**Hand-over after the cellar visit**

The customer makes sparkling wine and still riddles by hand. He can't find turners any more. He wants an automatic riddling machine that takes two crates of 504 bottles side by side along a wall.

**What it does.** Each crate turns about the bottles' axis in sixteenths, either way and without end, on its own programme. Both go together from level to necks straight down over six to ten days, with several short moves a day. The full tilt may take ten minutes and a full turn one minute.

**Load.** A full bottle is 88.4 mm across, 310 mm long and weighs 1.7 kg. We supply the crates. Rate each place at 1,000 kg, crate included. The last crate of a lot may be half full, packed against one side, and one place may stand empty. Nothing may move if the power fails.

**Handling.** His fork truck has forks 120 mm wide and 40 mm thick. Crates go in level and must come out upright, necks down.

**Room.** While running it may sweep 3.8 m along the wall, 2.6 m out from it and 2.5 m up. Without bottles, but with both crates, it must stay under 1,500 kg, which is what his hoist lifts.

**Site.** A damp cellar at about 12 °C, with wet floors. Supply is 400 V, three phases, 50 Hz. Electrical parts to IP55 or better. The controller hangs on the wall in its own cabinet, and the machine must unplug from it.

**Numbers.** We expect to sell 120 a year. To meet the price he named, the machine should cost us no more than €15,000 to make, without the controller.

**Our side.** We are a steel fabricator with a small machine shop. There is no budget for foundry patterns or press tools, and two fitters do the final assembly.

The designer's answer:

**What the load does as it tips**

Two places at 1,000 kg make 19.6 kN. A crate that holds four layers of bottles is 1.2 m deep, so its centre lies about 1 m in front of a pivot behind its cradle. On a fixed pivot at the wall, level crates pull with 19.6 kN × 1 m = 19.6 kN m. An actuator on a 400 mm lever would need 49 kN, and the load would climb about a metre.

So I give the tilting frame no fixed pivot. Its top hangs on a nut that travels on a vertical screw, and its foot runs on two wheels over curved ramps. As the nut sinks from 1,591 to 170 mm above the floor, the wheels run forward and the frame lies back. The load's centre, taken on the cradle's axis, then stays between about 940 and 1,270 mm. Near 33° it stands 44 mm in front of the floor pads and tips the machine with 0.9 kN m; the floor frame and column, some 500 kg a metre behind that edge, hold it with 5.

The worst pull comes near 30°. From 25 to 30° the nut drops 62 mm while the load rises 42, so the screw must draw the nut down with 42/62 × 19.6 = 13.3 kN, less about 0.7 that the sinking frame gives back, or 12.6 kN. At 90° the force is reversed: the nut carries (1,075 − 655)/1,075 of the load, or 7.7 kN, plus its share of the frame. I size for 13 kN both ways.

A screw at each post would share this, but two drives have to be kept in step and cost twice as much. One screw in the middle will do, because the wheels stand 2,975 mm apart and bronze pads guide the carriage sideways; together they take the tipping moment of a single crate. The pads bear most when it is level and the wheels stand on the steep end of the ramps: up to 9.8 kN × 850/1,075 = 7.8 kN.

The screw is a rolled Tr40x7. At 33% efficiency, 13 kN needs 13,000 × 0.007/(2π × 0.33) = 44 N m. A 0.37 kW motor through 50:1 gives 93 N m, and a slip clutch passes 80. That lifts at 3.2 mm/s. The lead angle is 3.5°, so the thread locks itself and this motor needs no brake. The force reverses, so there is a thrust bearing on each side of the bearing block's web and an unloaded safety nut above and below the bronze nut. The nut floats 3 mm each way, which keeps side force off the screw. The screw's lower end hangs free.

**Ramps, wheels and column**

With the screw pulling down, each wheel bears (19.6 + 12.6 + 4.7 for the frame and cradles)/2 = 18.5 kN. On a 120 mm wheel and a 25 mm ramp that is 6.2 N per mm² of diameter × track. The ramp is S355 plate, plasma-cut with stock on the track and then milled. The track stays bare and greased. The axle carries its wheel 30 mm out from its plate: 18.5 kN × 30.5 mm gives 370 MPa in the 25 mm seat if the collar helped not at all, so it is 42CrMo4.

With the crates level, the wheels push back on the steep end of the ramps and the carriage pulls forward on the column with about 17.6 kN. Two 78 mm rollers take that in channels 80 mm wide inside. Each post then bends by 8.8 kN × 1,094 mm above its ramp, which is 144 MPa in a 120 × 120 × 4 tube. The top rail bends more, by up to 17.6 kN × 3,120/4, or 205 MPa; both are of S355. I use this one tube for posts, feet, rails and both tilting beams.

**Turning a crate that may be half full**

Each cradle overhangs its bearing by about 0.77 m, a moment of 7.5 kN m. A shaft in two bearings 150 mm apart would load each with 50 kN and push the cradle further from the wall. A bought four-point slewing ring takes the moment in 56 mm of depth and brings its 99 teeth with it.

A full crate's bottles lie about 31 mm off the axis, which makes 260 N m. With ring friction I estimate 510. Half full and packed on the crate's floor, it is 4.2 kN × 0.198 m = 830 N m before friction; packed under its roof, 4.2 × 0.272 = 1,140. A 17-tooth pinion on a 150:1 gearmotor, rated at 170 N m, gives 940 N m at the cradle and 1,220 at its clutch. One turn takes 38 s. This gearing doesn't lock, so each motor has a spring brake. Brake and clutch together hold 1,280 N m.

The gate's clevises, a cradle's outermost points, sweep a radius of 834 mm. With the axes 1,700 apart, 32 mm stays between them. No cable enters a cradle, so it can turn without end. Sensors on the tilting frame read sixteen notches and a home hole in the cradle's back plate.

**In level, out upright**

The tilt never goes below level, so the cradle's mouth can stay open. The crate enters with 12 mm on each side and sinks between wedges to 2. To come out upright it must leave sideways, so the cradle's top is a gate, hinged on one rail and pinned to the other. Four M16 screws in the gate press on the crate. At 25 N m each gives 25/(0.2 × 0.016) = 7.8 kN, or 31 kN in all against 9.8 kN of crate hanging upside down. Runners 50 mm deep behind the crate's back sheet leave room for the 40 mm forks.

**How it is made**

At 120 a year, without patterns or press tools, nearly everything is sawn stock or cut plate, welded in jigs. Tubes that are welded shut get vent holes. The ring seats and the cradles' back plates are milled after welding, because the rings need flat faces. The floor frame is galvanized; the tilting frame, cradles and crates are painted. Gearmotors, slewing rings, screw set, bearings, seals and sensors are bought. All three motors are of one size and power.

**Cables, assembly and service**

The wall cabinet plugs into a socket on the right post. Cables run along the low rail to a junction box, then up the column. One flexible loop crosses to a second box on the tilting frame.

The fitters bolt two welded side frames to the rails, then hang the column with its screw and carriage already inside. The tilting frame is hoisted onto the ramps and held by four bolts. Cradles, gates and crates follow. Four nipples grease the screw's bearings, nut and hinge; each slewing ring has its own. The ramp tracks are greased by hand.

**Against the brief**

- Two crates of 504, 1,000 kg a place: met by the sums above for frame, screw and drives; the slewing ring's moment rating is to be confirmed with its supplier.
- Sixteenths, both ways, without end, each crate on its own programme: met by sixteen notches, no cable to wind up and a motor for each cradle; the programme itself is the controller's.
- Level to necks down in ten minutes: met, 1,421 mm at 3.2 mm/s is 7.4 minutes.
- Full turn in a minute: met, 38 s.
- Half-full crate: holding is met on paper, 1,280 against 1,140 N m at the worst; with so thin a margin the clutch's setting is to be tested. Turning is missed with the bottles packed under the roof, since friction then takes it past the clutch's 1,220 N m. Packed on the crate's floor they can be turned, but with a full crate's 250 N m of friction that takes up to 1,080 N m, past the gearbox's 940 N m rating. So each cradle needs a larger gearbox, rated for at least (1,140 + 250)/(0.95 × 99/17) = 251 N m, with its clutch set above that, which then holds over 1,460 N m at the cradle. Whether it fits behind the ring seat, and whether the motor still drives it, has to be worked out.
- One place empty: met on paper by the wide wheel track and the side pads, whose 7.8 kN is 17 MPa on a 24 mm face of greased bronze that takes about 25; to be tested with the crate level, when the pads bear most.
- Nothing moves without power: met by brakes and thread on paper; the greased thread is to be tested under vibration.
- Forks: met, with 10 mm to spare in height.
- Running room: met by the machine alone, but missed in length with the fence it needs, which takes it past the 3.8 m. Without the fence: length 3,390 mm over the floor pads; depth about 2,350 at the crate's far corner; height 2,240 at the posts, with the crates sweeping to 2,201.
- Under 1,500 kg: about 1,250 kg by estimate; to be weighed.
- 400 V and IP55: met; the motors are the lowest, at IP55.
- Damp cellar: not shown for the screw, the gear teeth and the tracks, which have little but grease against rust; how often they need it has to be worked out.
- Unplugs from the controller: met.
- €15,000: not costed, so open; bought parts and hours must be priced before release, fence and larger gearboxes included. The single tilt screw, the common tube and motor and the ring with its own teeth serve it.

Some weak spots stay open. A cradle's corner passes 33 mm over the floor near 20° of tilt, so the floor must be flat there, which the customer has still to confirm. The bare tracks will rust if nobody greases them. The left gate, opened fully for unloading, swings some 400 mm past the machine's end. The worst is that the cradles are open and can crush whoever reaches in, so a fence can't be left to the site: we must supply one whose gate switch stops all three motors, and it adds to the cost. It must clear the left cradle's open gate, which brings the length to 3,390 + 400 = 3,790 mm before the fence's own thickness. At the right end it must also keep hands away from a cradle that sweeps to 1,695 − 850 − 834 = 11 mm from the floor pads' edge. Together that takes it past the 3.8 m, so where it stands has to be worked out and its room in the cellar agreed with the customer. Neither the fence nor the larger gearboxes are in the model that follows yet, and both hold up its release.

design.py (build123d, millimetres) builds the pieces and their assembly, and ends with product, the parts list, where each made piece names the folder of its shop programs. Its other words: bodies: what moves as one, the first standing still; joins: how the copies of a body hold; joints: a tree, each at 0 in the pose drawn; stops: copies that meet at the end of a range; couples: gears, screws, belts and cables; followers: pushed along until they touch; cables: drawn only; order: each copy with the way it comes from, and how far; show: about six seconds of the product at work; yearly: how many are made in a year; spec: the ratings, loads, sizes and flows of such a product; drives: what moves each axis; tools: tool points with their payload. Part 1 of 4:

FILE: design.py
"""Twin-cage riddling machine: two crates of 504 bottles, each turned in its own cradle and both tilted by one screw."""

import math

from build123d import *


# ---------------------------------------------------------------- pose
TILT = 28                      # 0 bottles level, 90 necks down
TURNS = (-85, -67)             # left and right cradle, clockwise from loading

# ---------------------------------------------------------------- floor frame (y = 0 is its back)
TUBE = (120, 120, 4, 8)                                # tubes: width, height, wall, corner radius
TUBE_W, TUBE_WALL = TUBE[0], TUBE[2]
PLATE, THICK_PLATE, SLAB = 10, 15, 20
POST_X, POST_TOP, FRAME_TOP, FOOT_REACH = 1560, 2240, 2000, 1360
FOOT_TOP = PLATE + TUBE_W
POST_BACK = TUBE_W + PLATE
POST_FRONT = POST_BACK + TUBE_W
POST_IN = POST_X - TUBE_W / 2
POST_L, FOOT_L, RAIL_L = POST_TOP - FOOT_TOP, FOOT_REACH - POST_BACK, 2 * POST_X + TUBE_W
POST_VENT_D, POST_VENT_Z, VENT_D = 20, 1955, 6
RAIL_Z = (PLATE + TUBE_W / 2, FRAME_TOP - TUBE_W / 2)
RAIL_BOLT_X = (1300, 1440)
NUT_BAR = (40, SLAB, 360)
GUSSET_IN, GUSSET_OUT, TOP_GUSSET_H, LOW_GUSSET_H = 1255, 1600, 350, 300
PAD, PAD_Y, STUD_X, STUD_L = (220, 100), (330, 1305), 1660, 150
RAMP_T, RAMP_R, RAMP_CENTRE, RAMP_FALL, RAMP_TIP_R = 25, 1010, (920, 1253), 2, 12
RAMP_X = POST_IN - RAMP_T
RAMP_FIXTURE = [(190, 440), (190, 70), (750, 70), (1300, 70)]         # holes that hold the plate on the mill, and vent its lap in the zinc bath
LUG, POST_LUG_Z, RAMP_LUG_AT = (70, 60), 725, (1320, 185)
EYE, EYE_HOLE_D, EYE_HOLE_AT, EYE_T = (46, 50), 32, 26, 5
GROMMET = (26, 38, 2.5)                                # bore, lips, their thickness
CLEAR = {4: 4.5, 6: 6.6, 8: 9, 10: 11, 12: 13.5, 16: 18}

# ---------------------------------------------------------------- column
CHANNEL, ROLLER_D = (100, 50, 10), 78                  # rollers and stop blocks keep clear of its inner radii of 10, which aren't drawn
COLUMN_X, COLUMN_Y, COLUMN_BOTTOM = 112, 200, 45
COLUMN_BACK, TRACK_X = COLUMN_Y - CHANNEL[0] / 2, COLUMN_X - CHANNEL[2]
SCREW_Y = COLUMN_Y + CHANNEL[0] / 2 - CHANNEL[2] - ROLLER_D / 2       # the load always draws the rollers to the front flanges
COLUMN_LUG, COLUMN_LUG_Z, COLUMN_BOLT_X = (60, THICK_PLATE, 310), (80, 1520, 1650), 135
COLUMN_PAD_W = 90
STOP, STOP_BOLT_Y, OVERRUN = (40, 35, 58), 15, 0.35    # stop blocks, and the degrees of tilt from a limit sensor to its stop
COLUMN_TIE, COLUMN_TIE_Z = (190, 160), (400, 790)
HANGER_W, HANGER_BOTTOM, HANGER_TOP, HANGER_HOLE_D = 310, 1480, 1985, 36
RIB, RIB_X, RIB_HOLE_AT = (105, 380, 20), 105, 75      # depth at the rail, height, depth at the tip
BLOCK, BLOCK_TOP = (280, 120, 88), 1800
BLOCK_BOTTOM = BLOCK_TOP - BLOCK[2]
BLOCK_BOLTS, BLOCK_DOWEL_X, BLOCK_CBORE = (122, 36), 122, (20, 13)
HEAD, HEAD_HOLE_D = (290, 120), 60
COLUMN_TOP = BLOCK_BOTTOM - SLAB
CHANNEL_L = COLUMN_TOP - COLUMN_BOTTOM

# ---------------------------------------------------------------- screw and its bearings
SCREW_D, SCREW_LEAD, SCREW_END = 40, 7, 66             # Tr40x7 to DIN 103
THRUST, THRUST_WASHER_T = (30, 52, 16), 5              # 51206 to ISO 104
POCKET_D, THRUST_SEAT_H, WEB_Z, WEB_T = 80, 6, 46, 14  # from the block's underside
THRUST_SEAT_D = 52.5                                   # the bush guides the screw, so the thrust washers may float
SCREW_BUSH_D = 34
STAR_D, STAR_T, STAR_LOBES, STAR_GAP_W, STAR_ROOT, STAR_HUB_L = 70, 12, 4, 22, 27, 12
SEAL, GREASE_ROOM_D, GREASE_WAY = (55, 68, 8), 64, (3, 29.5)          # shaft seal to DIN 3760; the room over it; the hole that feeds both thrust bearings, and its place
NIPPLE_D, NIPPLE_L, NIPPLE_TAP_L, NIPPLE_CORE = 6, 5.5, 8, 5          # DIN 71412 A, M6
GREASE_GROOVE, GREASE_HOLE_D = (3, 0.6), 2.5           # round a bush, inside and outside; a hole joins the two
LOWER_THRUST_Z = BLOCK_BOTTOM + WEB_Z - THRUST[2]
UPPER_THRUST_Z = BLOCK_BOTTOM + WEB_Z + WEB_T
SHOULDER_Z = LOWER_THRUST_Z - STAR_HUB_L - STAR_T
LOCK_NUT = (44, 10.7)                                  # GUK M30x1.5
LOCK_NUT_Z = UPPER_THRUST_Z + THRUST[2]
COUNTER_Z = SHOULDER_Z + STAR_T / 2 - BLOCK_BOTTOM
NUT_D, NUT_FLANGE, NUT_BOLTS = 56, (90, 76, 14.7), (31, 25)
NUT_FLOAT = 3                                          # each way: more than the channels stray and the side pads play, so the screw takes no side force
SHOULDER, SHOULDER_HEAD, SHOULDER_THREAD = (10, 25), (16, 7, 5), (8, 13)      # ISO 7379
KEEPER, KEEPER_HOLE_D, KEEPER_BOLT_D = (82, 90, PLATE), 63, 10.5
SAFETY_GAP, SAFETY_H, DOG = 4, 28, (12, 10)

# ---------------------------------------------------------------- carriage
TRUNNION_D, TRUNNION_W, TRUNNION_H = 94, 83, 60
JOURNAL_D, JOURNAL_END, PIN_END = 35, 63, 92
RUN, PRESS, BUSH_FIT, SEAT_FIT = 0.06, 0.03, 0.07, 0.015     # on the diameter: running clearance, p6, t6 on a bush, m5 under a bearing
BUSH_OVER = 0.1                                        # a bush is bored so much over size; pressing it in takes back 0.07, and 0.09 of clearance stays
ROLLER_BEARING, WHEEL_BEARING = (30, 62, 23.8), (30, 72, 30.2)        # 3206-2RS and 3306-2RS to ISO 15
SHAFT_CLIP = (28.6, 38, 1.5, 1.6)                      # DIN 471, 30: groove, outside, thickness, groove width
BORE_CLIPS = {62: (65, 53, 2, 2.15), 72: (75, 62, 2.5, 2.65)}         # DIN 472: groove, inside, thickness, groove width
LIP_H, CLIP_PLAY = 3.5, 0.05
ROLLER_W, ROLLER_LIP = 35, 4
SIDE_PAD_D, SIDE_PAD_PLAY, PAD_SPIGOT, PAD_HOLE_L = 26, 2, (10, 9), 12
CHEEK_X, CHEEK_R, CHEEK_BUSH_D, CHEEK_FLANGE_D, CHEEK_TOE = 42, 40, 40, 48, 15
CHEEK_PLAY, CHEEK_NIPPLE_ANGLE = 0.5, 60
CHEEK_FOOT, FOOT_BOLT_X, FOOT_BOLT_Y = (66, 100), 85, 33

# ---------------------------------------------------------------- tilting frame (from its hinge; forward and down)
BEAM_BACK = 85
BEAM_FRONT, BEAM_Y = BEAM_BACK + TUBE_W, BEAM_BACK + TUBE_W / 2
UPPER_Z, LOWER_Z = 185, 985
UPPER_TOP, BAY_TOP, BAY_BOTTOM = UPPER_Z - TUBE_W / 2, UPPER_Z + TUBE_W / 2, LOWER_Z - TUBE_W / 2
CRADLE_X, CRADLE_Z = 850, 655
UPRIGHT = (60, 120, 3, 6)
SEAT_W, SEAT_H, SEAT_HOLE_D, SEAT_RECESS = 500, BAY_BOTTOM - BAY_TOP, 320, 3
SEAT_WINDOW, SEAT_WINDOW_AT = (270, 80), (-80, 340)
SEAT_FRONT = BEAM_FRONT + SEAT_RECESS
SEAT_BACK = SEAT_FRONT - SLAB
UPPER_L, LOWER_L = 2 * (CRADLE_X + SEAT_W / 2 + UPRIGHT[0] + 15), 2884
BEAM_PAD, STRAP = (110, SLAB, 230), (80, 12, 115)
FOOT_Z = UPPER_TOP - SLAB - THICK_PLATE
WHEEL_AT, WHEEL_LOBE_R, WHEEL_PLATE_RIM = (120, 1075), 42, 7
WHEEL_D, WHEEL_FLANGE_D, WHEEL_FLANGE_W, WHEEL_W, WHEEL_LIP = 120, 136, 10, 44, 8   # 18.5 kN at the most: 6.2 N a mm2 of diameter x track, as on a crane
AXLE_SEAT_D, AXLE_COLLAR, AXLE_THREAD, AXLE_NOSE = 25, (42, 13), (20, 32), 5
AXLE_X = LOWER_L / 2 + THICK_PLATE

# ---------------------------------------------------------------- slewing ring and pinion
MODULE, RING_TEETH, PINION_TEETH, BACKLASH, ROOT_FILLET = 5, 99, 17, 0.4, 2.4
RING_BORE, RING_TRACK, RING_GAP, RING_H, RING_W, RING_TIP_D, RING_BALL = 342, 414, 1.5, 56, 44.5, 503.3, 20
INNER_BOLTS, OUTER_BOLTS, RING_TAP_L = (368, 24), (455, 20), 20       # circle and number, as the stock ring is drilled
RING_FRONT = BEAM_FRONT + RING_H
SEAT_RECESS_D, PILOT_PLAY = 424, 0.2
PINION_ANGLE, PINION_W, PINION_COLLAR = 30, 42, (40, 26)
PINION_R = MODULE * (RING_TEETH + PINION_TEETH) / 2
SHAFT_D, SHAFT_L, SHAFT_TAP_L = 25, 146, 24
KEY, KEY_AT, KEY_DEPTH = (8, 7, 70), 95, 4             # DIN 6885 A
END_WASHER = (38, 5)
GUARD_T, GUARD_R, GUARD_H, GUARD_BEND, GUARD_WING, GUARD_FOOT, GUARD_HOLES = 2, 54, 47, 60, 100, (50, 30), (14, 20)
MARKS, INDEX_R, HOME_R = 16, 307, 272
INDEX_ANGLE, HOME_ANGLE = -1.5 * 360 / MARKS, -360 / MARKS
SEAT_FIXTURE, PLATE_FIXTURE = (232, 180), (192, 192)   # holes for the screws that hold the plates on the mill

# ---------------------------------------------------------------- helical-worm gearmotors, 0.37 kW, IEC frame 71
WORM_RATIO, TILT_STAGE, TURN_STAGE = 40, 1.25, 3.75
FLANGE, FLANGE_BOLTS, SPIGOT = (176, 90, 12), (72, 30), (80, 3)
CASE, CASE_H, AXIS_H, NECK_D = (116, 110, 110), 150, 95, 86
WORM_X, WORM_D, WORM_SHAFT_D, HOLLOW_D = 42, 20, 14, 40
MOTOR_Y, MOTOR_L, MOTOR_D, FIN_D, COWL_D, COWL_L = 85, 215, 122, 140, 146, 65
STATOR, ROTOR_D, MOTOR_SHAFT_D = (110, 70), 65, 14
BRAKE, BRAKE_ROOM = (88, 42), 50                                                    # on the cradles' motors, under a longer cowl
TERMINAL_BOX, TERMINAL_BOX_Y = (78, 122), 62           # side, reach from the axis; from the flange
LOOSE = 0.1

# ---------------------------------------------------------------- cradle (as loaded: z up, y forward from the hinge)
RING_PLATE_D, RING_PLATE_HOLE, RING_RECESS, RING_RECESS_D = 640, 400, 2, 507
NOTCH, HOME_HOLE_D = (34, 293), 34
BACK_Y = RING_FRONT - RING_RECESS + THICK_PLATE
CRADLE_W, CRADLE_H, CRADLE_L = 1100, 1150, 1000
ANGLE, ANGLE_T = 70, 6
INNER_W, INNER_H = CRADLE_W - 2 * ANGLE_T, CRADLE_H - 2 * ANGLE_T
CROSS_TUBE, CROSS_AT, SIDE_TUBE, TIE_TUBE = (80, 80, 3, 6), 290, (40, 80, 2.5, 5), (30, 50, 2, 4)
CROSS_L, STUB_L = INNER_W - 2 * SIDE_TUBE[0], 2 * CROSS_AT - CROSS_TUBE[0]
BRACE_W, BRACE_RUN, BRACE_Y = 40, 850, 755
GATE_RAIL, GATE_RAIL_Z = (30, 60, 3, 6), 525           # the two upper corner rails stand beside the crate's way out
GUIDE, GUIDE_BEVEL = (100, 10, 10), 60                 # the crate enters with 12 mm on each side, and sinks between these wedges to 2 mm
WELD_NUT = (24, 13)                                    # DIN 929 M16

# ---------------------------------------------------------------- gate: the cradle's top, hinged on its right rail and pinned to its left
CLAMP_Y, CLAMP_X = (245, CRADLE_L - 245), 520
CLAMP_D, CLAMP_L, CLAMP_NUT = 16, 70, (24, 8)          # done up to 25 N m, a screw presses with 7.8 kN
HEADROOM = 30                                          # over the crate, with the clamp screws backed off
CLEVIS, CLEVIS_L, CLEVIS_BEVEL = (60, 40, 6), 40, 30
CLEVIS_X, CLEVIS_Z = INNER_W / 2 + CLEVIS[1], GATE_RAIL_Z + GATE_RAIL[1] / 2
GATE_PIN_X, GATE_PIN_D, GATE_HOLE_D, GATE_PIN_HEAD, GATE_BOLT_L = 560, 12, 12.5, (22, 8), 80
GATE_PIN_L = CLAMP_Y[1] - CLAMP_Y[0] + CLEVIS[0] + 15
GATE_LUG, GATE_LUG_TAIL = (45, SLAB, 140), 14
GATE_TUBE, GATE_TUBE_L = (35, 35, 2, 4), 980
GATE_BRACE, GATE_BRACE_RUN = (30, 4), 800
HANDLE, HANDLE_X = (10, 130, 50, 20), 450              # rod, length, height, bend

# ---------------------------------------------------------------- crate and bottles
CRATE_W, CRATE_H = 1064, 1120
HOOP_TUBE, TOP_TUBE, SKID = (35, 35, 2, 4), (25, 35, 2, 4), (35, 10)
HOOP_W = HOOP_TUBE[0]
HOOPS, LAYER_PITCH = 5, 290
CRATE_FEET, BACK_SHEET_T, RUNNER_X, DRAIN_D, DRAIN_X = 86, 2, 330, 12, 176
CRATE_POST_L, BAR_L = CRATE_H - 2 * SKID[1], CRATE_W - 2 * HOOP_W
SKID_L, SKID_MITRE = (HOOPS - 1) * LAYER_PITCH + HOOP_W, 50
CRATE_X, CRATE_BOTTOM = (CRATE_W - HOOP_W) / 2, -INNER_H / 2
CRATE_TOP = CRATE_BOTTOM + CRATE_H
GATE_PIN_Z = CRATE_TOP + HEADROOM + GATE_LUG[1] / 2
GATE_TUBE_Z = GATE_PIN_Z + (GATE_LUG[1] + GATE_TUBE[1]) / 2
FLOOR_UNDER = CRATE_BOTTOM + SKID[1] + CRATE_FEET
FLOOR_Z, CEILING_Z = FLOOR_UNDER + HOOP_W, 512
BACK_SHEET_H = CEILING_Z + TOP_TUBE[0] - FLOOR_UNDER
RUNNER_Y = BACK_Y + CROSS_TUBE[1]
CRATE_Y = RUNNER_Y + TIE_TUBE[1] + BACK_SHEET_T
FLOOR_MESH, SIDE_MESH = (21, 44.2, 6), (12, 76.6, 7)   # long wires, their pitch and diameter: one lies under each outer bottle, and bears 280 MPa at the most
LOOP, LOOP_Z = (6, 72, 28, 9), 388                     # wire, length, height, bend
PEG = (10, 25)
BOTTLE_D, BOTTLE_L, BOTTLE_ROWS, ROW_BOTTLES, BOTTLE_GRAMS = 88.4, 310, 12, 11, 1700
BOTTLE_NECK_D, BOTTLE_STEPS = 30, (7, 135, 245)        # where heel, belly and shoulder end

# ---------------------------------------------------------------- electrics
BOX, BOX_WALL, LID_H, LID_SCREWS = (140, 140, 55), 3, 15, 61
BOX_CORNER, BOX_WELL = (28, 16), (48, 8.5, 8)          # corner block; place, diameter and floor of its fixing well
BOX_PLATE, RAIL_SCREWS, RAIL_Z_IN_BOX, GLAND_H, ENTRY_L = (140, 235), 57, 11, 32, 6
FRAME_BOX_AT, TILT_BOX_AT = (-350, 185), (-680, -880)
EARTH_AT, EARTH_COLLAR, EARTH_L, EARTH_LUG = (16, -154), (11, 2), 12, (12, 1, 20)
BOTTOM_GLANDS = [(0, -14, 20), (0, EARTH_AT[0], 12)]   # side (0 below), place, thread
FRAME_BOX_GLANDS = [(1, 39, 16), (1, 13, 12), (1, -13, 12), (1, -39, 12), (-1, 20, 16), (-1, -20, 20), *BOTTOM_GLANDS]
TILT_BOX_GLANDS = [(1, 39, 16), (1, 13, 12), (1, -13, 12), (1, -39, 16), (-1, 15, 12), (-1, -15, 12), *BOTTOM_GLANDS]
GLANDS = {12: (15, 22, 5), 16: (19, 25, 9), 20: (24, 28, 13)}     # across flats, height, cable
DIN_RAIL, TERMINALS, TERMINAL = (35, 7.5, 126), 20, (48, 5.2, 36)  # EN 60715
SENSOR_D, SHORT_SENSOR_L, LONG_SENSOR_L, SENSOR_NUT, PLUG_L = 18, 50, 80, (24, 4), 36
LIMIT_BACK, LIMIT_PROUD, SENSOR_GAP = 26, 3.5, 3       # a limit sensor sees the roller's rim so far behind its axis, and stands so far out of the web
SOCKET, SOCKET_FLANGE, SOCKET_SCREWS, SOCKET_Z = (80, 62, 56), (80, 104, 4), (30, 45), 385
SOCKET_SEAT = (73, 43)                                 # for a hood of size 10 B to EN 175301-801


def sin(angle):
    return math.sin(math.radians(angle))


def cos(angle):
    return math.cos(math.radians(angle))


def tan(angle):
    return math.tan(math.radians(angle))


def ramp_height(reach, above=0):
    """Height of the ramp's edge, or of a wheel's centre that runs so far above it, at that reach from the back."""
    radius = RAMP_R - above
    knee = RAMP_CENTRE[0] - radius * sin(RAMP_FALL)
    if reach < knee:
        return RAMP_CENTRE[1] - math.sqrt(radius ** 2 - (RAMP_CENTRE[0] - reach) ** 2)
    return RAMP_CENTRE[1] - radius * cos(RAMP_FALL) - (reach - knee) * tan(RAMP_FALL)


def hinge_height(tilt):
    """Height of the nut at which the wheels hold the frame at that tilt."""
    forward, down = WHEEL_AT
    return ramp_height(SCREW_Y + forward * cos(tilt) + down * sin(tilt), WHEEL_D / 2) + down * cos(tilt) - forward * sin(tilt)


def polar(radius, angle):
    """Across and up, for an angle clockwise from the top."""
    return radius * sin(angle), radius * cos(angle)


def four(x, y):
    return [(-x, -y), (x, -y), (x, y), (-x, y)]


def bolt_circle(diameter, count):
    return [polar(diameter / 2, (k + 0.5) * 360 / count) for k in range(count)]


HINGE_Z = hinge_height(TILT)
END_Z = (hinge_height(90 + OVERRUN), hinge_height(-OVERRUN))
LIMIT_Z = [round(hinge_height(tilt) + way * math.sqrt((ROLLER_D / 2) ** 2 - LIMIT_BACK ** 2)) for tilt, way in ((90, -1), (0, 1))]
STOP_Z = [round(z + way * ((ROLLER_D + STOP[0]) / 2 + 0.2), 1) for z, way in zip(END_Z, (-1, 1))]
PINION_AT, INDEX_AT, HOME_AT = polar(PINION_R, PINION_ANGLE), polar(INDEX_R, INDEX_ANGLE), polar(HOME_R, HOME_ANGLE)
GEARBOX_SCREWS = [(PINION_AT[0] + x, PINION_AT[1] + y) for x, y in four(*FLANGE_BOLTS)]
GUARD_OUT = PINION_R + GUARD_R + GUARD_T + GUARD_HOLES[1]
GUARD_SCREWS = [(GUARD_OUT * sin(PINION_ANGLE) + side * GUARD_HOLES[0] * cos(PINION_ANGLE),
                 GUARD_OUT * cos(PINION_ANGLE) - side * GUARD_HOLES[0] * sin(PINION_ANGLE)) for side in (-1, 1)]
UP = (Align.CENTER, Align.CENTER, Align.MIN)
DOWN = (Align.CENTER, Align.CENTER, Align.MAX)
X, Y, Z = Vector(1, 0, 0), Vector(0, 1, 0), Vector(0, 0, 1)
SIDES = (-1, 1)


# ================================================================ shared features

def at(origin, z_dir=Z, x_dir=None):
    """The place that puts a piece's origin there, with its z (and x) along those directions."""
    x_dir = x_dir or (Y if abs(Vector(z_dir).X) > 0.9 else X)
    return Plane(origin, x_dir, z_dir).location


def tube(section, length, holes=()):
    """Rectangular tube along z. holes: (point, direction, diameter, depth)."""
    width, height, wall, radius = section
    with BuildPart() as part:
        with BuildSketch():
            RectangleRounded(width, height, radius)
            RectangleRounded(width - 2 * wall, height - 2 * wall, radius - wall, mode=Mode.SUBTRACT)
        extrude(amount=length)
        for point, way, d, depth in holes:
            with Locations(at(point, way)):
                Cylinder(d / 2, depth, align=UP, mode=Mode.SUBTRACT)
    return part.part


def flat_bar(size, holes=()):
    """Flat bar along z: width, thickness, length."""
    with BuildPart() as part:
        Box(*size, align=UP)
        for point, way, d, depth in holes:
            with Locations(at(point, way)):
                Cylinder(d / 2, depth, align=UP, mode=Mode.SUBTRACT)
    return part.part


def through_front(section, places, d):
    """Holes through the -y wall of a tube, or through a flat bar, at (x, z)."""
    wall = section[2] if len(section) == 4 else section[1]
    return [((x, -section[1] / 2, z), (0, 1, 0), d, wall + 1) for x, z in places]


def vent(section, z):
    """Lets the hot air out of a tube that is welded shut at both ends."""
    return through_front(section, [(0, z)], VENT_D)


def half_section(points):
    """A closed outline of (radius, z), to be revolved about z."""
    with BuildSketch(Plane.XZ) as sketch:
        Polygon(*points, align=None)
    return sketch.sketch


def ring_points(bore, outside, height, edge=0.5):
    """Half section of a plain ring with broken edges."""
    a, b = bore / 2, outside / 2
    return [(a + edge, 0), (b - edge, 0), (b, edge), (b, height - edge), (b - edge, height), (a + edge, height), (a, height - edge), (a, edge)]


def flanged_points(bore, flange_d, flange_l, hub_d, hub_l, edge=0.5):
    """Half section of a ring with its flange on z = 0."""
    return [*ring_points(bore, flange_d, flange_l)[:5], (hub_d / 2, flange_l), *ring_points(bore, hub_d, flange_l + hub_l, edge)[3:5], *ring_points(bore, hub_d, flange_l + hub_l)[5:]]


def gear_outline(teeth, tip_d, backlash):
    """Involute teeth of 20 degrees, one tooth on +x."""
    pitch = MODULE * teeth / 2
    base, root, tip = pitch * cos(20), pitch - 1.25 * MODULE, tip_d / 2
    involute = lambda r: math.degrees(math.sqrt(max(r / base, 1) ** 2 - 1) - math.acos(min(base / r, 1)))
    half = lambda r: math.degrees((math.pi * MODULE / 2 - backlash) / (2 * pitch)) + involute(pitch) - involute(r)
    start = max(base, root)
    radii = [start, (2 * start + pitch) / 3, pitch, (pitch + tip) / 2, tip] if base > root else [root, pitch, tip]
    step = 360 / teeth
    point = lambda r, a: (r * cos(a), r * sin(a))
    with BuildSketch() as sketch:
        with BuildLine():
            for middle in [k * step for k in range(teeth)]:
                for side in SIDES:
                    flank = [point(r, middle + side * half(r)) for r in radii]
                    for first in range(0, len(flank) - 1, 2):
                        ThreePointArc(*flank[first:first + 3])
                    if base > root:
                        Line(point(root, middle + side * half(base)), flank[0])
                ThreePointArc(point(tip, middle - half(tip)), point(tip, middle), point(tip, middle + half(tip)))
                ThreePointArc(point(root, middle + half(start)), point(root, middle + step / 2), point(root, middle + step - half(start)))
        make_face()
        if base > root:
            fillet([corner for corner in sketch.vertices() if math.hypot(corner.X, corner.Y) < root + 0.1], ROOT_FILLET)
    return sketch.sketch


def keyseat(middle):
    """The key's outline on the floor of its seat, on the +x side of a shaft along z."""
    with BuildSketch(Plane((SHAFT_D / 2 - KEY_DEPTH, 0, middle), Z, X)) as sketch:
        SlotOverall(KEY[2], KEY[0])
    return sketch.sketch


def bent_loop(wire, length, height, radius):
    """A U of round bar that stands on z = 0, from the origin along x."""
    with BuildPart() as part:
        with BuildLine(Plane.XZ) as path:
            FilletPolyline((0, 0), (0, height), (length, height), (length, 0), radius=radius)
        with BuildSketch():
            Circle(wire / 2)
        sweep(path=path.line)
    return part.part


def greased_bush(points, groove_z):
    """Grease comes round the outer groove, through the hole and round the inner groove."""
    width, depth = GREASE_GROOVE
    bore, outside = points[-1][0], points[-5][0]
    with BuildPart() as part:
        revolve(half_section(points), Axis.Z)
        with BuildSketch(Plane.XZ):
            with Locations((bore, groove_z), (outside, groove_z)):
                Rectangle(2 * depth, width)
        revolve(axis=Axis.Z, mode=Mode.SUBTRACT)
        with Locations(at((0, 0, groove_z), X)):
            Cylinder(GREASE_HOLE_D / 2, outside, align=UP, mode=Mode.SUBTRACT)
    return part.part


# ================================================================ floor frame

POST_VENT = through_front(TUBE, [(0, POST_VENT_Z - FOOT_TOP)], POST_VENT_D)
POST_TAPS = [((x, TUBE_W / 2, SOCKET_Z - FOOT_TOP + z), (0, -1, 0), 4, TUBE_WALL + 1) for x, z in four(*SOCKET_SCREWS)]
FOOT_DRAIN = [((0, TUBE_W / 2, TUBE_W / 2), (0, -1, 0), POST_VENT_D, TUBE_WALL + 1)]
RAIL_HOLES = through_front(TUBE, [(0, RAIL_L / 2 + side * x) for side in SIDES for x in RAIL_BOLT_X], CLEAR[16])
NUT_BAR_TAPS = through_front(NUT_BAR, [(0, RAIL_L / 2 - x) for x in RAIL_BOLT_X], 16)
COLUMN_BOLTS = [(0, COLUMN_LUG[2] / 2 + side * COLUMN_BOLT_X) for side in SIDES]
COLUMN_PAD = (COLUMN_PAD_W, *COLUMN_LUG[1:])
COLUMN_LUG_HOLES = through_front(COLUMN_LUG, COLUMN_BOLTS, CLEAR[12])
COLUMN_PAD_TAPS = through_front(COLUMN_PAD, [(RAIL_Z[0] - COLUMN_LUG_Z[0], z) for _, z in COLUMN_BOLTS], 12)
HANGER_TAPS = [(side * COLUMN_BOLT_X, z - HANGER_BOTTOM) for z in COLUMN_LUG_Z[1:] for side in SIDES]
LIMIT_TAPS = [((COLUMN_Y - SCREW_Y + LIMIT_BACK, 0, z - COLUMN_BOTTOM), (0, 1, 0), SENSOR_D, CHANNEL[2] + 1) for z in LIMIT_Z]
BOX_TAPS, RAIL_TAPS = four(BOX_WELL[0], LID_SCREWS), [(0, side * RAIL_SCREWS) for side in SIDES]


def make_post():
    """Both posts are tapped for the supply socket, which sits on the right one"""
    return tube(TUBE, POST_L, POST_VENT + POST_TAPS)


def make_foot():
    return tube(TUBE, FOOT_L, FOOT_DRAIN)


def make_rail():
    return tube(TUBE, RAIL_L, RAIL_HOLES)


def make_nut_bar():
    """Lies inside a rail's end and takes the gusset's bolts."""
    return flat_bar(NUT_BAR, NUT_BAR_TAPS)


def ramp_outline(stock=0):
    """With so much stock on the track."""
    radius, height = RAMP_R - stock, ramp_height(POST_FRONT)
    top = (RAMP_CENTRE[0] - math.sqrt(radius ** 2 - (RAMP_CENTRE[1] - height) ** 2), height)
    low, tip = [(reach, ramp_height(reach, stock)) for reach in (RAMP_CENTRE[0] - radius * sin(RAMP_FALL), FOOT_REACH)]
    with BuildSketch() as sketch:
        with BuildLine():
            Polyline(top, (POST_BACK, height), (POST_BACK, PLATE), (FOOT_REACH, PLATE), tip, low)
            RadiusArc(low, top, radius)
        make_face()
        fillet(sketch.vertices().group_by(Axis.X)[-1].sort_by(Axis.Y)[-1], RAMP_TIP_R)
    return sketch.sketch


def make_ramp():
    """The wheel runs on its edge, which is milled square, left bare and greased: steep at the post, where it carries the overhanging crates, then nearly level."""
    with BuildPart() as part:
        extrude(ramp_outline(), amount=RAMP_T, dir=Z)
        with Locations(*RAMP_FIXTURE):
            Hole(CLEAR[6] / 2)
    return part.part


def gusset(height):
    """Corner plate; its origin lies on the rail's centre line, at the machine's middle."""
    edge, far = TUBE_W / 2, height - TUBE_W / 2
    with BuildPart() as part:
        with BuildSketch() as sketch:
            Polygon((GUSSET_IN, -edge), (GUSSET_OUT, -edge), (GUSSET_OUT, far), (POST_IN, far), (GUSSET_IN, edge), align=None)
            fillet(sketch.vertices(), 3)
            with Locations(*[(x, 0) for x in RAIL_BOLT_X]):
                Circle(CLEAR[16] / 2, mode=Mode.SUBTRACT)
        extrude(amount=PLATE)
    return part.part


def make_top_gusset():
    return gusset(TOP_GUSSET_H)


def make_low_gusset():
    return gusset(LOW_GUSSET_H)


def make_floor_pad():
    """Its origin is the hole for a levelling stud, which runs in a nut welded over it."""
    with BuildPart() as part:
        with BuildSketch():
            with Locations((RAMP_X + PAD[0] / 2 - STUD_X, 0)):
                RectangleRounded(*PAD, 5)
        extrude(amount=PLATE)
        Hole(CLEAR[16] / 2)
    return part.part


def make_lug():
    """Takes the transport bar, on a post and on a ramp's tip."""
    with BuildPart() as part:
        with BuildSketch() as sketch:
            Rectangle(*LUG, align=(Align.MIN, Align.CENTER))
            fillet(sketch.vertices().group_by(Axis.X)[-1], 6)
            with Locations((LUG[0] - LUG[1] / 2, 0)):
                Circle(CLEAR[12] / 2, mode=Mode.SUBTRACT)
        extrude(amount=PLATE)
    return part.part


def make_cable_eye():
    with BuildPart() as part:
        with BuildSketch() as sketch:
            Rectangle(EYE[1], EYE[0], align=(Align.MIN, Align.CENTER))
            fillet(sketch.vertices().group_by(Axis.X)[-1], EYE[0] / 2 - 2)
            with Locations((EYE_HOLE_AT, 0)):
                Circle(EYE_HOLE_D / 2, mode=Mode.SUBTRACT)
        extrude(amount=EYE_T)
    return part.part


def make_grommet(plate):
    """Its groove holds the edge of a plate so thick."""
    bore, lip, groove, t = GROMMET[0] / 2, GROMMET[1] / 2, EYE_HOLE_D / 2, GROMMET[2]
    with BuildPart() as part:
        revolve(half_section([(bore, -t), (lip - 1, -t), (lip, 0), (groove, 0), (groove, plate), (lip, plate), (lip - 1, plate + t), (bore, plate + t)]), Axis.Z)
    return part.part


def make_box_plate():
    """Its origin is the middle of the junction box."""
    with BuildPart() as part:
        with BuildSketch():
            with Locations((0, (BOX[1] - BOX_PLATE[1]) / 2)):
                RectangleRounded(*BOX_PLATE, 8)
        extrude(amount=EYE_T)
        with Locations(*BOX_TAPS):
            Hole(4 / 2)
    return part.part


def make_hanger():
    """Hangs from the top rail and carries the column's head."""
    with BuildPart() as part:
        with BuildSketch():
            RectangleRounded(HANGER_W, HANGER_TOP - HANGER_BOTTOM, 8, align=(Align.CENTER, Align.MIN))
            with Locations((0, BLOCK_BOTTOM + COUNTER_Z - HANGER_BOTTOM)):
                Circle(HANGER_HOLE_D / 2, mode=Mode.SUBTRACT)
        extrude(amount=THICK_PLATE)
        with Locations(*HANGER_TAPS):
            Hole(12 / 2)
    return part.part


def make_hanger_rib():
    depth, height, tip = RIB
    with BuildPart() as part:
        with BuildSketch():
            Polygon((0, 0), (0, -height), (tip, -height), (depth, -height / 2), (depth, 0), align=None)
            with Locations((RIB_HOLE_AT, BLOCK_BOTTOM + COUNTER_Z + TUBE_W - FRAME_TOP)):
                Circle(EYE_HOLE_D / 2, mode=Mode.SUBTRACT)
        extrude(amount=PLATE)
    return part.part


def make_column_pad():
    return flat_bar(COLUMN_PAD, COLUMN_PAD_TAPS)


# ================================================================ column and screw

STOP_HOLES = [((side * STOP_BOLT_Y, 0, z - COLUMN_BOTTOM), (0, 1, 0), CLEAR[12], CHANNEL[2] + 1) for z in STOP_Z for side in SIDES]
STOP_TAPS = through_front(STOP, [(0, STOP[2] / 2 + side * STOP_BOLT_Y) for side in SIDES], 12)


def channel_section(width, height, wall):
    with BuildSketch() as sketch:
        Rectangle(width, height, align=(Align.CENTER, Align.MIN))
        with Locations((0, wall)):
            Rectangle(width - 2 * wall, height, align=(Align.CENTER, Align.MIN), mode=Mode.SUBTRACT)
    return sketch.sketch


def channel(holes):
    with BuildPart() as part:
        extrude(channel_section(*CHANNEL), amount=CHANNEL_L)
        for point, way, d, depth in holes:
            with Locations(at(point, way)):
                Cylinder(d / 2, depth, align=UP, mode=Mode.SUBTRACT)
    return part.part


def make_left_channel():
    return channel(STOP_HOLES)


def make_right_channel():
    """The two limit sensors look through its web at the guide roller."""
    return channel(STOP_HOLES + LIMIT_TAPS)


def make_stop_block():
    """Stops a guide roller, should a limit sensor fail; the gearbox's clutch then slips."""
    return flat_bar(STOP, STOP_TAPS)


def make_column_lug():
    return flat_bar(COLUMN_LUG, COLUMN_LUG_HOLES)


def make_column_tie():
    with BuildPart() as part:
        with BuildSketch():
            RectangleRounded(*COLUMN_TIE, 5)
        extrude(amount=PLATE)
    return part.part


def make_head_plate():
    with BuildPart() as part:
        with BuildSketch():
            RectangleRounded(*HEAD, 6)
            Circle(HEAD_HOLE_D / 2, mode=Mode.SUBTRACT)
        extrude(amount=SLAB)
        with Locations(*four(*BLOCK_BOLTS)):
            Hole(12 / 2)
        with Locations((-BLOCK_DOWEL_X, 0), (BLOCK_DOWEL_X, 0)):
            Hole(8 / 2)
    return part.part


BLOCK_TAP_L, BLOCK_DOWEL_L = 20, 14
SEAL_TOP = WEB_Z - THRUST[2]
SEAL_Z, POCKET_FLOOR = SEAL_TOP - SEAL[2], WEB_Z + WEB_T + THRUST_SEAT_H
BLOCK_NIPPLE = at((0, -BLOCK[1] / 2, WEB_Z + WEB_T / 2), -Y)


def make_bearing_block():
    """A thrust bearing lies on each side of its web, so that the screw can both pull and push. One nipple greases them and the bush; a seal shuts them in below."""
    length, width, height = BLOCK
    low, high = WEB_Z - THRUST_SEAT_H, POCKET_FLOOR
    pocket, seal, room, seat, bore = POCKET_D / 2, SEAL[1] / 2, GREASE_ROOM_D / 2, THRUST_SEAT_D / 2, SCREW_BUSH_D / 2
    with BuildPart() as part:
        Box(length, width, height, align=UP)
        revolve(half_section([(0, 0), (pocket + 0.5, 0), (pocket, 0.5), (pocket, SEAL_Z), (seal + 0.5, SEAL_Z), (seal, SEAL_Z + 0.5), (seal, SEAL_TOP), (room, SEAL_TOP),
                              (room, low), (seat + 0.5, low), (seat, low + 0.5), (seat, WEB_Z), (bore, WEB_Z),
                              (bore, WEB_Z + WEB_T - 0.5), (bore + 0.5, WEB_Z + WEB_T), (seat, WEB_Z + WEB_T), (seat, high - 0.5), (seat + 0.5, high),
                              (pocket, high), (pocket, height - 0.5), (pocket + 0.5, height), (0, height)]), Axis.Z, mode=Mode.SUBTRACT)
        with Locations(BLOCK_NIPPLE):
            Cylinder(NIPPLE_D / 2, NIPPLE_TAP_L, align=DOWN, mode=Mode.SUBTRACT)
            Cylinder(NIPPLE_CORE / 2, width / 2, align=DOWN, mode=Mode.SUBTRACT)
        with Locations((0, -GREASE_WAY[1], high)):
            Hole(GREASE_WAY[0] / 2, high - low)
        with Locations(Pos(Z=height)):
            with Locations(*four(*BLOCK_BOLTS)):
                CounterBoreHole(CLEAR[12] / 2, BLOCK_CBORE[0] / 2, BLOCK_CBORE[1])
            with Locations(*four(*FLANGE_BOLTS)):
                Cylinder(10 / 2, BLOCK_TAP_L, align=DOWN, mode=Mode.SUBTRACT)
                Cylinder(8.5 / 2, BLOCK_TAP_L + 4, align=DOWN, mode=Mode.SUBTRACT)
        with Locations((-BLOCK_DOWEL_X, 0), (BLOCK_DOWEL_X, 0)):
            Cylinder(8 / 2, BLOCK_DOWEL_L, align=UP, mode=Mode.SUBTRACT)
            Cylinder(7.8 / 2, BLOCK_DOWEL_L + 1, align=UP, mode=Mode.SUBTRACT)
        with Locations(at((0, width / 2, COUNTER_Z), -Y)):
            Cylinder(SENSOR_D / 2, width / 2, align=UP, mode=Mode.SUBTRACT)
    return part.part


SCREW_BUSH_L = WEB_T - 0.4
SCREW_BUSH = ring_points(THRUST[0] + SEAT_FIT + RUN + BUSH_OVER, SCREW_BUSH_D + BUSH_FIT, SCREW_BUSH_L, 0.4)
CHEEK_FLANGE_L = JOURNAL_END - CHEEK_PLAY - CHEEK_X - THICK_PLATE
CHEEK_BUSH = flanged_points(JOURNAL_D + BUSH_OVER, CHEEK_FLANGE_D, CHEEK_FLANGE_L, CHEEK_BUSH_D + BUSH_FIT, THICK_PLATE - 0.5)
CHEEK_GROOVE_Z = CHEEK_FLANGE_L + THICK_PLATE / 2
STAR = flanged_points(THRUST[0] + RUN, STAR_D, STAR_T, SEAL[0], STAR_HUB_L, 1)


def make_screw_bush():
    return greased_bush(SCREW_BUSH, SCREW_BUSH_L / 2)


def make_block_seal():
    """Its back lies on z = 0; the lip is drawn 0.2 into the hub that it presses on."""
    lip, outside, width = SEAL[0] / 2 - 0.2, SEAL[1] / 2, SEAL[2]
    with BuildPart() as part:
        revolve(half_section([(lip + 1, 0), (outside, 0), (outside, width - 0.5), (outside - 0.5, width), (outside - 1.8, width), (outside - 1.8, 1.8), (lip + 2.5, 1.8),
                              (lip + 2.5, width - 1.5), (lip + 1, width - 1.5), (lip, width - 2.5), (lip + 1, width - 5)]), Axis.Z)
    return part.part


def make_counting_star():
    """Its hub backs the lower thrust bearing and runs in the seal; its four lobes give a pulse for each 1.75 mm of lift."""
    with BuildPart() as part:
        revolve(half_section(STAR), Axis.Z)
        with BuildSketch():
            with PolarLocations(STAR_ROOT + STAR_GAP_W, STAR_LOBES, start_angle=180 / STAR_LOBES):
                SlotOverall(2 * STAR_GAP_W, STAR_GAP_W)
        extrude(amount=STAR_T, mode=Mode.SUBTRACT)
        with Locations(at((0, 0, STAR_T / 2), X)):
            Cylinder(6 / 2, STAR_D, align=UP, mode=Mode.SUBTRACT)
    return part.part


def make_lead_screw():
    """Rolled screw, sold with its nuts and its end machined; it hangs free below. Its origin is the shoulder. The thread is drawn plain"""
    journal_top, top = LOCK_NUT_Z + 11 - SHOULDER_Z, BLOCK_TOP + SHAFT_L - SHOULDER_Z
    bottom, journal, shaft = SCREW_END - SHOULDER_Z, (THRUST[0] + SEAT_FIT) / 2, SHAFT_D / 2 - 0.01
    with BuildPart() as part:
        revolve(half_section([(0, bottom), (SCREW_D / 2 - 4, bottom), (SCREW_D / 2, bottom + 4), (SCREW_D / 2, 0), (journal, 0),
                              (journal, journal_top - 1), (journal - 1, journal_top), (shaft, journal_top), (shaft, top - 1), (shaft - 1, top), (0, top)]), Axis.Z)
        extrude(keyseat(BLOCK_TOP + KEY_AT - SHOULDER_Z), amount=KEY[1], mode=Mode.SUBTRACT)
    return part.part


NUT_L = TRUNNION_H + SHOULDER[1] - KEEPER[2] - NUT_FLANGE[2]
NUT_NIPPLE = at((0, -NUT_FLANGE[0] / 2, -NUT_FLANGE[2] / 2), -Y)


def make_lead_nut():
    """Flanged bronze nut, with dogs at both ends. Its flange, under z = 0, floats between the trunnion block and the keeper; the screws in its notches keep it from turning."""
    dog = (DOG[0], NUT_D, DOG[1] + SAFETY_GAP)
    with BuildPart() as part:
        with Locations((0, 0, -NUT_FLANGE[2])):
            Box(*dog, align=DOWN)
        with Locations((0, 0, NUT_L)):
            Box(*dog, align=UP)
        Cylinder(NUT_D / 2, NUT_L, align=UP)
        Cylinder(NUT_D / 2, 4 * NUT_L, mode=Mode.INTERSECT)
        with BuildSketch():
            Circle(NUT_FLANGE[0] / 2)
            Rectangle(NUT_FLANGE[1], NUT_FLANGE[0] + 1, mode=Mode.INTERSECT)
            with Locations(*four(*NUT_BOLTS)):
                Circle(SHOULDER[0] / 2 + NUT_FLOAT, mode=Mode.SUBTRACT)
        extrude(amount=-NUT_FLANGE[2])
        Hole((SCREW_D + LOOSE) / 2)
        with Locations(NUT_NIPPLE):
            Cylinder(NIPPLE_D / 2, NIPPLE_TAP_L, align=DOWN, mode=Mode.SUBTRACT)
            Cylinder(NIPPLE_CORE / 2, NUT_FLANGE[0] / 2, align=DOWN, mode=Mode.SUBTRACT)
    return part.part


def make_safety_nut():
    """Rides unloaded on the screw's thread, kept from turning by the lead nut's dogs, and catches that nut within 4 mm if its thread wears through.
    The crates drive the carriage up from 5 to 59 degrees of tilt and down elsewhere, so one rides above the lead nut and one below."""
    with BuildPart() as part:
        Cylinder(NUT_D / 2, SAFETY_H, align=DOWN)
        Box(DOG[0] + LOOSE, NUT_D + 1, DOG[1] + SAFETY_GAP, align=DOWN, mode=Mode.SUBTRACT)
        Hole((SCREW_D + LOOSE) / 2)
    return part.part


def make_nut_keeper():
    """Hangs on four shoulder screws under the lead nut's flange, which it leaves 0.3 mm to slide in, and holds the carriage down."""
    with BuildPart() as part:
        with BuildSketch():
            RectangleRounded(*KEEPER[:2], 6)
            Circle(KEEPER_HOLE_D / 2, mode=Mode.SUBTRACT)
        extrude(amount=KEEPER[2])
        with Locations(*four(*NUT_BOLTS)):
            Hole(KEEPER_BOLT_D / 2)
    return part.part


def make_lock_nut():
    """Done up before the gearbox goes on, with a peg tube over the shaft; the pocket leaves 18 mm round it."""
    with BuildPart() as part:
        revolve(half_section(ring_points(THRUST[0], *LOCK_NUT)), Axis.Z)
        with PolarLocations(LOCK_NUT[0] / 2, 4):
            Box(5, 5, LOCK_NUT[1], align=UP, mode=Mode.SUBTRACT)
    return part.part


THRUST_TRACK, THRUST_BALL = (THRUST[0] + THRUST[1]) / 4, 7.2


def make_thrust_seat():
    """The housing washer of a thrust bearing."""
    with BuildPart() as part:
        revolve(half_section(ring_points(THRUST[0] + 2, THRUST[1], THRUST_WASHER_T, 0.3)), Axis.Z)
        with Locations((0, 0, THRUST[2] / 2)):
            Torus(THRUST_TRACK, THRUST_BALL / 2 + 0.02, mode=Mode.SUBTRACT)
    return part.part


def make_thrust_runner():
    """The shaft washer of a thrust bearing, with its balls."""
    with BuildPart() as part:
        revolve(half_section([(r, THRUST[2] - z) for r, z in ring_points(THRUST[0], THRUST[1], THRUST_WASHER_T, 0.3)]), Axis.Z)
        with Locations((0, 0, THRUST[2] / 2)):
            with PolarLocations(THRUST_TRACK, 12):
                Sphere(THRUST_BALL / 2)
    return part.part


# ================================================================ carriage

def bearing_seat(bearing, start, end):
    """Outline of a bearing's seat on a shaft, from its shoulder over the circlip groove to the shaft's end."""
    seat, groove, clip = (bearing[0] + SEAT_FIT) / 2, SHAFT_CLIP[0] / 2, start + bearing[2] + CLIP_PLAY
    return [(seat, start), (seat, clip), (groove, clip), (groove, clip + SHAFT_CLIP[3]), (seat, clip + SHAFT_CLIP[3]), (seat, end - 1), (seat - 1, end)]


def bearing_bore(bearing, lip, width):
    """Outline of a wheel's bore, from the open end over the circlip groove and the N7 seat to the lip."""
    groove_d, _, _, groove_w = BORE_CLIPS[bearing[1]]
    seat, groove, clip, rim = (bearing[1] - SEAT_FIT) / 2, groove_d / 2, lip + bearing[2] + CLIP_PLAY, bearing[1] / 2 - LIP_H
    return [(seat + 1, width), (seat, width - 1), (seat, clip + groove_w), (groove, clip + groove_w), (groove, clip), (seat, clip), (seat, lip), (rim, lip), (rim, 0)]


JOURNAL_R = (JOURNAL_D - RUN) / 2
TRUNNION_END = [(TRUNNION_D / 2, TRUNNION_W / 2 - 1), (TRUNNION_D / 2 - 1, TRUNNION_W / 2), (JOURNAL_R, TRUNNION_W / 2),
                (JOURNAL_R, JOURNAL_END - 0.5), (JOURNAL_R - 0.5, JOURNAL_END), *bearing_seat(ROLLER_BEARING, JOURNAL_END, PIN_END)]
NUT_TAP_L, NUT_ROOM_D = 18, NUT_D + 2 * NUT_FLOAT


def make_trunnion_block():
    """Holds the lead nut; its two pins, along z, carry the hinge cheeks and the guide rollers."""
    with BuildPart() as part:
        revolve(half_section([(0, -PIN_END), *[(r, -z) for r, z in TRUNNION_END[::-1]], *TRUNNION_END, (0, PIN_END)]), Axis.Z)
        Box(TRUNNION_D + 2, TRUNNION_H, 2 * PIN_END + 2, mode=Mode.INTERSECT)
        with Locations(at((0, -TRUNNION_H / 2, 0), Y, Z)):
            Cylinder(NUT_ROOM_D / 2, TRUNNION_H, align=UP, mode=Mode.SUBTRACT)
            Cone(NUT_ROOM_D / 2 + 0.5, NUT_ROOM_D / 2, 0.5, align=UP, mode=Mode.SUBTRACT)
            with Locations(*four(*NUT_BOLTS)):
                Cylinder(8 / 2, NUT_TAP_L, align=UP, mode=Mode.SUBTRACT)
                Cylinder(6.8 / 2, NUT_TAP_L + 4, align=UP, mode=Mode.SUBTRACT)
        with Locations(*[at((0, 0, side * PIN_END), side * Z) for side in SIDES]):
            Hole(PAD_SPIGOT[0] / 2, PAD_HOLE_L)
            with Locations((0, 0, -PAD_HOLE_L)):
                Cone(0, PAD_SPIGOT[0] / 2 - 0.1, 0.29 * PAD_SPIGOT[0], align=DOWN, mode=Mode.SUBTRACT)
    return part.part


SIDE_PAD_T, PAD_SPIGOT_R = TRACK_X - SIDE_PAD_PLAY - PIN_END, (PAD_SPIGOT[0] + PRESS) / 2
SIDE_PAD = [(PAD_SPIGOT_R - 0.5, -PAD_SPIGOT[1]), (PAD_SPIGOT_R, 0.5 - PAD_SPIGOT[1]), (PAD_SPIGOT_R, 0), (SIDE_PAD_D / 2, 0),
            (SIDE_PAD_D / 2, SIDE_PAD_T - 1), (SIDE_PAD_D / 2 - 1, SIDE_PAD_T)]


def make_side_pad():
    """Slides on the channel's web, and keeps the side force of a single crate off the screw."""
    with BuildPart() as part:
        revolve(half_section([(0, -PAD_SPIGOT[1]), *SIDE_PAD, (0, SIDE_PAD_T)]), Axis.Z)
    return part.part


ROLLER_OUTSIDE = [(ROLLER_D / 2 - 1.5, 0), (ROLLER_D / 2, 1.5), (ROLLER_D / 2, ROLLER_W - 1.5), (ROLLER_D / 2 - 1.5, ROLLER_W)]
WHEEL_OUTSIDE = [(WHEEL_FLANGE_D / 2 - 1, 0), (WHEEL_FLANGE_D / 2, 1), (WHEEL_FLANGE_D / 2, WHEEL_FLANGE_W - 3), (WHEEL_FLANGE_D / 2 - 3, WHEEL_FLANGE_W),
                 (WHEEL_D / 2, WHEEL_FLANGE_W), (WHEEL_D / 2, WHEEL_W - 1.5), (WHEEL_D / 2 - 1.5, WHEEL_W)]


def make_guide_roller():
    with BuildPart() as part:
        revolve(half_section(ROLLER_OUTSIDE + bearing_bore(ROLLER_BEARING, ROLLER_LIP, ROLLER_W)), Axis.Z)
    return part.part


def make_wheel():
    """Its flange runs inside the ramp and keeps the frame on track."""
    with BuildPart() as part:
        revolve(half_section(WHEEL_OUTSIDE + bearing_bore(WHEEL_BEARING, WHEEL_LIP, WHEEL_W)), Axis.Z)
    return part.part


def ball_sizes(bearing):
    """Radius of the balls' track, their diameter, half the gap between the rings, and the two rows."""
    bore, outside, width = bearing
    return (bore + outside) / 4, 0.28 * (outside - bore), 0.1 * (outside - bore), [(0, 0, 0.28 * width), (0, 0, 0.72 * width)]


def make_bearing_inner(bearing):
    track, ball, gap, rows = ball_sizes(bearing)
    with BuildPart() as part:
        revolve(half_section(ring_points(bearing[0], 2 * (track - gap), bearing[2])), Axis.Z)
        with Locations(*rows):
            with PolarLocations(track, 10, start_angle=18):
                Sphere(ball / 2, rotation=(0, 90, 0))
    return part.part


def make_bearing_outer(bearing):
    """Outer ring with its two seals."""
    track, ball, gap, rows = ball_sizes(bearing)
    bore, lip, outside, width = track + gap, track - gap + 0.05, bearing[1] / 2, bearing[2]
    with BuildPart() as part:
        revolve(half_section([(bore, 0), (outside - 0.5, 0), (outside, 0.5), (outside, width - 0.5), (outside - 0.5, width), (bore, width), (bore, width - 0.5), (lip, width - 0.5),
                              (lip, width - 1.3), (bore, width - 1.3), (bore, 1.3), (lip, 1.3), (lip, 0.5), (bore, 0.5)]), Axis.Z)
        with Locations(*rows):
            Torus(track, ball / 2 + 0.03, mode=Mode.SUBTRACT)
    return part.part

def circlip(size, gap):
    with BuildPart() as part:
        with BuildSketch():
            Circle(max(size[:2]) / 2)
            Circle(min(size[:2]) / 2, mode=Mode.SUBTRACT)
            Rectangle(max(size), gap, align=(Align.MIN, Align.CENTER), mode=Mode.SUBTRACT)
        extrude(amount=size[2])
    return part.part


def make_shaft_circlip():
    return circlip(SHAFT_CLIP, 3)


def make_bore_circlip(bearing):
    return circlip(BORE_CLIPS[bearing[1]], 14)


def cheek_outline():
    """x runs forward from the hinge, y up."""
    heel, toe = (BEAM_Y - CHEEK_FOOT[1] / 2, -FOOT_Z), (BEAM_Y + CHEEK_FOOT[1] / 2, -FOOT_Z)
    nose = (toe[0], toe[1] + CHEEK_TOE)

    def tangent(point, side):
        angle = math.atan2(point[1], point[0]) + side * math.acos(CHEEK_R / math.hypot(*point))
        return CHEEK_R * math.cos(angle), CHEEK_R * math.sin(angle)

    with BuildSketch() as sketch:
        with BuildLine():
            Polyline(tangent(heel, -1), heel, toe, nose, tangent(nose, 1))
            ThreePointArc(tangent(nose, 1), (-CHEEK_R, 0), tangent(heel, -1))
        make_face()
    return sketch.sketch


CHEEK_NIPPLE = Rot(Z=CHEEK_NIPPLE_ANGLE) * at((CHEEK_R, 0, THICK_PLATE / 2), X)


def make_hinge_cheek():
    with BuildPart() as part:
        extrude(cheek_outline(), amount=THICK_PLATE, dir=Z)
        with Locations((0, 0, THICK_PLATE), at((0, 0, 0), -Z)):
            CounterSinkHole(CHEEK_BUSH_D / 2, CHEEK_BUSH_D / 2 + 0.5, counter_sink_angle=90)
        with Locations(CHEEK_NIPPLE):
            Cylinder(NIPPLE_D / 2, 2 * NIPPLE_TAP_L, mode=Mode.SUBTRACT)
            Cylinder(NIPPLE_CORE / 2, CHEEK_R, align=DOWN, mode=Mode.SUBTRACT)
    return part.part


def make_cheek_bush():
    """Its flange reaches to the roller's bearing, so that both cheeks share a side force."""
    return greased_bush(CHEEK_BUSH, CHEEK_GROOVE_Z)


CHEEK_FOOT_BAR = (CHEEK_FOOT[1] + 10, THICK_PLATE, CHEEK_FOOT[0])
CHEEK_FOOT_HOLES = through_front(CHEEK_FOOT_BAR, [(side * FOOT_BOLT_Y, FOOT_BOLT_X - CHEEK_X) for side in SIDES], CLEAR[12])


def make_cheek_foot():
    return flat_bar(CHEEK_FOOT_BAR, CHEEK_FOOT_HOLES)


# ================================================================ tilting frame

BEAM_PAD_TAPS = through_front(BEAM_PAD, [(x + (BEAM_FRONT - BEAM_PAD[0] / 2 - BEAM_Y), BEAM_PAD[2] / 2 + z) for x, z in four(FOOT_BOLT_Y, FOOT_BOLT_X)], 12)
LOWER_BEAM_VENT, UPRIGHT_VENT = vent(TUBE, LOWER_L / 2), vent(UPRIGHT, SEAT_H / 2)


def make_upper_beam():
    return tube(TUBE, UPPER_L)


def make_lower_beam():
    return tube(TUBE, LOWER_L, LOWER_BEAM_VENT)


def make_upright():
    return tube(UPRIGHT, SEAT_H, UPRIGHT_VENT)


def make_beam_pad():
    return flat_bar(BEAM_PAD, BEAM_PAD_TAPS)


def make_strap():
    """Ties the pad's front edge down to the beam's face."""
    return flat_bar(STRAP)


def make_wheel_plate():
    """Closes the lower beam's end. Its origin is the axle; x runs forward, y up."""
    half = TUBE_W / 2 + WHEEL_PLATE_RIM
    x, y = BEAM_Y - WHEEL_AT[0], WHEEL_AT[1] - LOWER_Z
    with BuildPart() as part:
        with BuildSketch() as sketch:
            Polygon((x - half, y + half), (x - half, -WHEEL_LOBE_R), (WHEEL_LOBE_R - 10, -WHEEL_LOBE_R), (x + half, y - half), (x + half, y + half), align=None)
            fillet(sketch.vertices().group_by(Axis.Y)[0], 30)
            fillet(sketch.vertices().filter_by_position(Axis.Y, y - half - 1, y + half + 1), 10)
        extrude(amount=THICK_PLATE)
        Hole(AXLE_SEAT_D / 2)
    return part.part


AXLE_SEAT_L = THICK_PLATE - 1
AXLE_END = AXLE_COLLAR[1] + WHEEL_BEARING[2] + AXLE_NOSE
AXLE_TAIL = [(AXLE_THREAD[0] / 2 - 1.5, -AXLE_SEAT_L - AXLE_THREAD[1]), (AXLE_THREAD[0] / 2, 1.5 - AXLE_SEAT_L - AXLE_THREAD[1]), (AXLE_THREAD[0] / 2, -AXLE_SEAT_L - 6),
             (AXLE_THREAD[0] / 2 - 1.8, -AXLE_SEAT_L - 6), (AXLE_THREAD[0] / 2 - 1.8, -AXLE_SEAT_L), ((AXLE_SEAT_D + PRESS) / 2 - 0.5, -AXLE_SEAT_L),
             ((AXLE_SEAT_D + PRESS) / 2, 0.5 - AXLE_SEAT_L), ((AXLE_SEAT_D + PRESS) / 2, 0), (AXLE_COLLAR[0] / 2, 0)]
AXLE_HEAD = [(AXLE_COLLAR[0] / 2, AXLE_COLLAR[1]), *bearing_seat(WHEEL_BEARING, AXLE_COLLAR[1], AXLE_END)]


def make_axle():
    """Pressed into the wheel plate up to its collar, at z = 0, and drawn tight by a nut."""
    with BuildPart() as part:
        revolve(half_section([(0, AXLE_TAIL[0][1]), *AXLE_TAIL, *AXLE_HEAD, (0, AXLE_END)]), Axis.Z)
    return part.part


def seat_outline():
    with BuildSketch() as sketch:
        with Locations((0, CRADLE_Z - (BAY_TOP + BAY_BOTTOM) / 2)):
            Rectangle(SEAT_W, SEAT_H)
        Circle(SEAT_HOLE_D / 2, mode=Mode.SUBTRACT)
        with Locations(SEAT_WINDOW_AT):
            SlotOverall(*SEAT_WINDOW, mode=Mode.SUBTRACT)
    return sketch.sketch


def make_ring_seat():
    """Carries the slewing ring on a pilot in front, faced after welding, and the gearmotor and sensors behind. Its origin is the cradle's axis."""
    with BuildPart() as part:
        extrude(seat_outline(), amount=SLAB)
        with BuildSketch(Plane.XY.offset(SLAB)):
            Circle(SEAT_RECESS_D / 2)
            Circle((RING_BORE - PILOT_PLAY) / 2, mode=Mode.SUBTRACT)
        extrude(amount=-SEAT_RECESS, mode=Mode.SUBTRACT)
        for d, places in ((12, bolt_circle(*INNER_BOLTS)), (SPIGOT[0], [PINION_AT]), (10, GEARBOX_SCREWS), (6, GUARD_SCREWS), (SENSOR_D, [INDEX_AT, HOME_AT]),
                          (CLEAR[6], four(*SEAT_FIXTURE))):
            with Locations(*places):
                Hole(d / 2)
    return part.part


def make_inner_ring():
    """The fixed ring of the slewing bearing, with its balls."""
    with BuildPart() as part:
        revolve(half_section(ring_points(RING_BORE, RING_TRACK - RING_GAP, RING_W)), Axis.Z)
        with Locations(*bolt_circle(*INNER_BOLTS)):
            Hole(CLEAR[12] / 2)
        with Locations((0, 0, RING_H / 2)):
            with PolarLocations(RING_TRACK / 2, 32, start_angle=5):
                Sphere(RING_BALL / 2, rotation=(0, 90, 0))
        with Locations(at((0, RING_BORE / 2 + 1, RING_H / 2), -Y)):
            Cylinder(5, 6, align=UP)                   # grease nipple
            Cylinder(3, 16, align=UP)
    return part.part
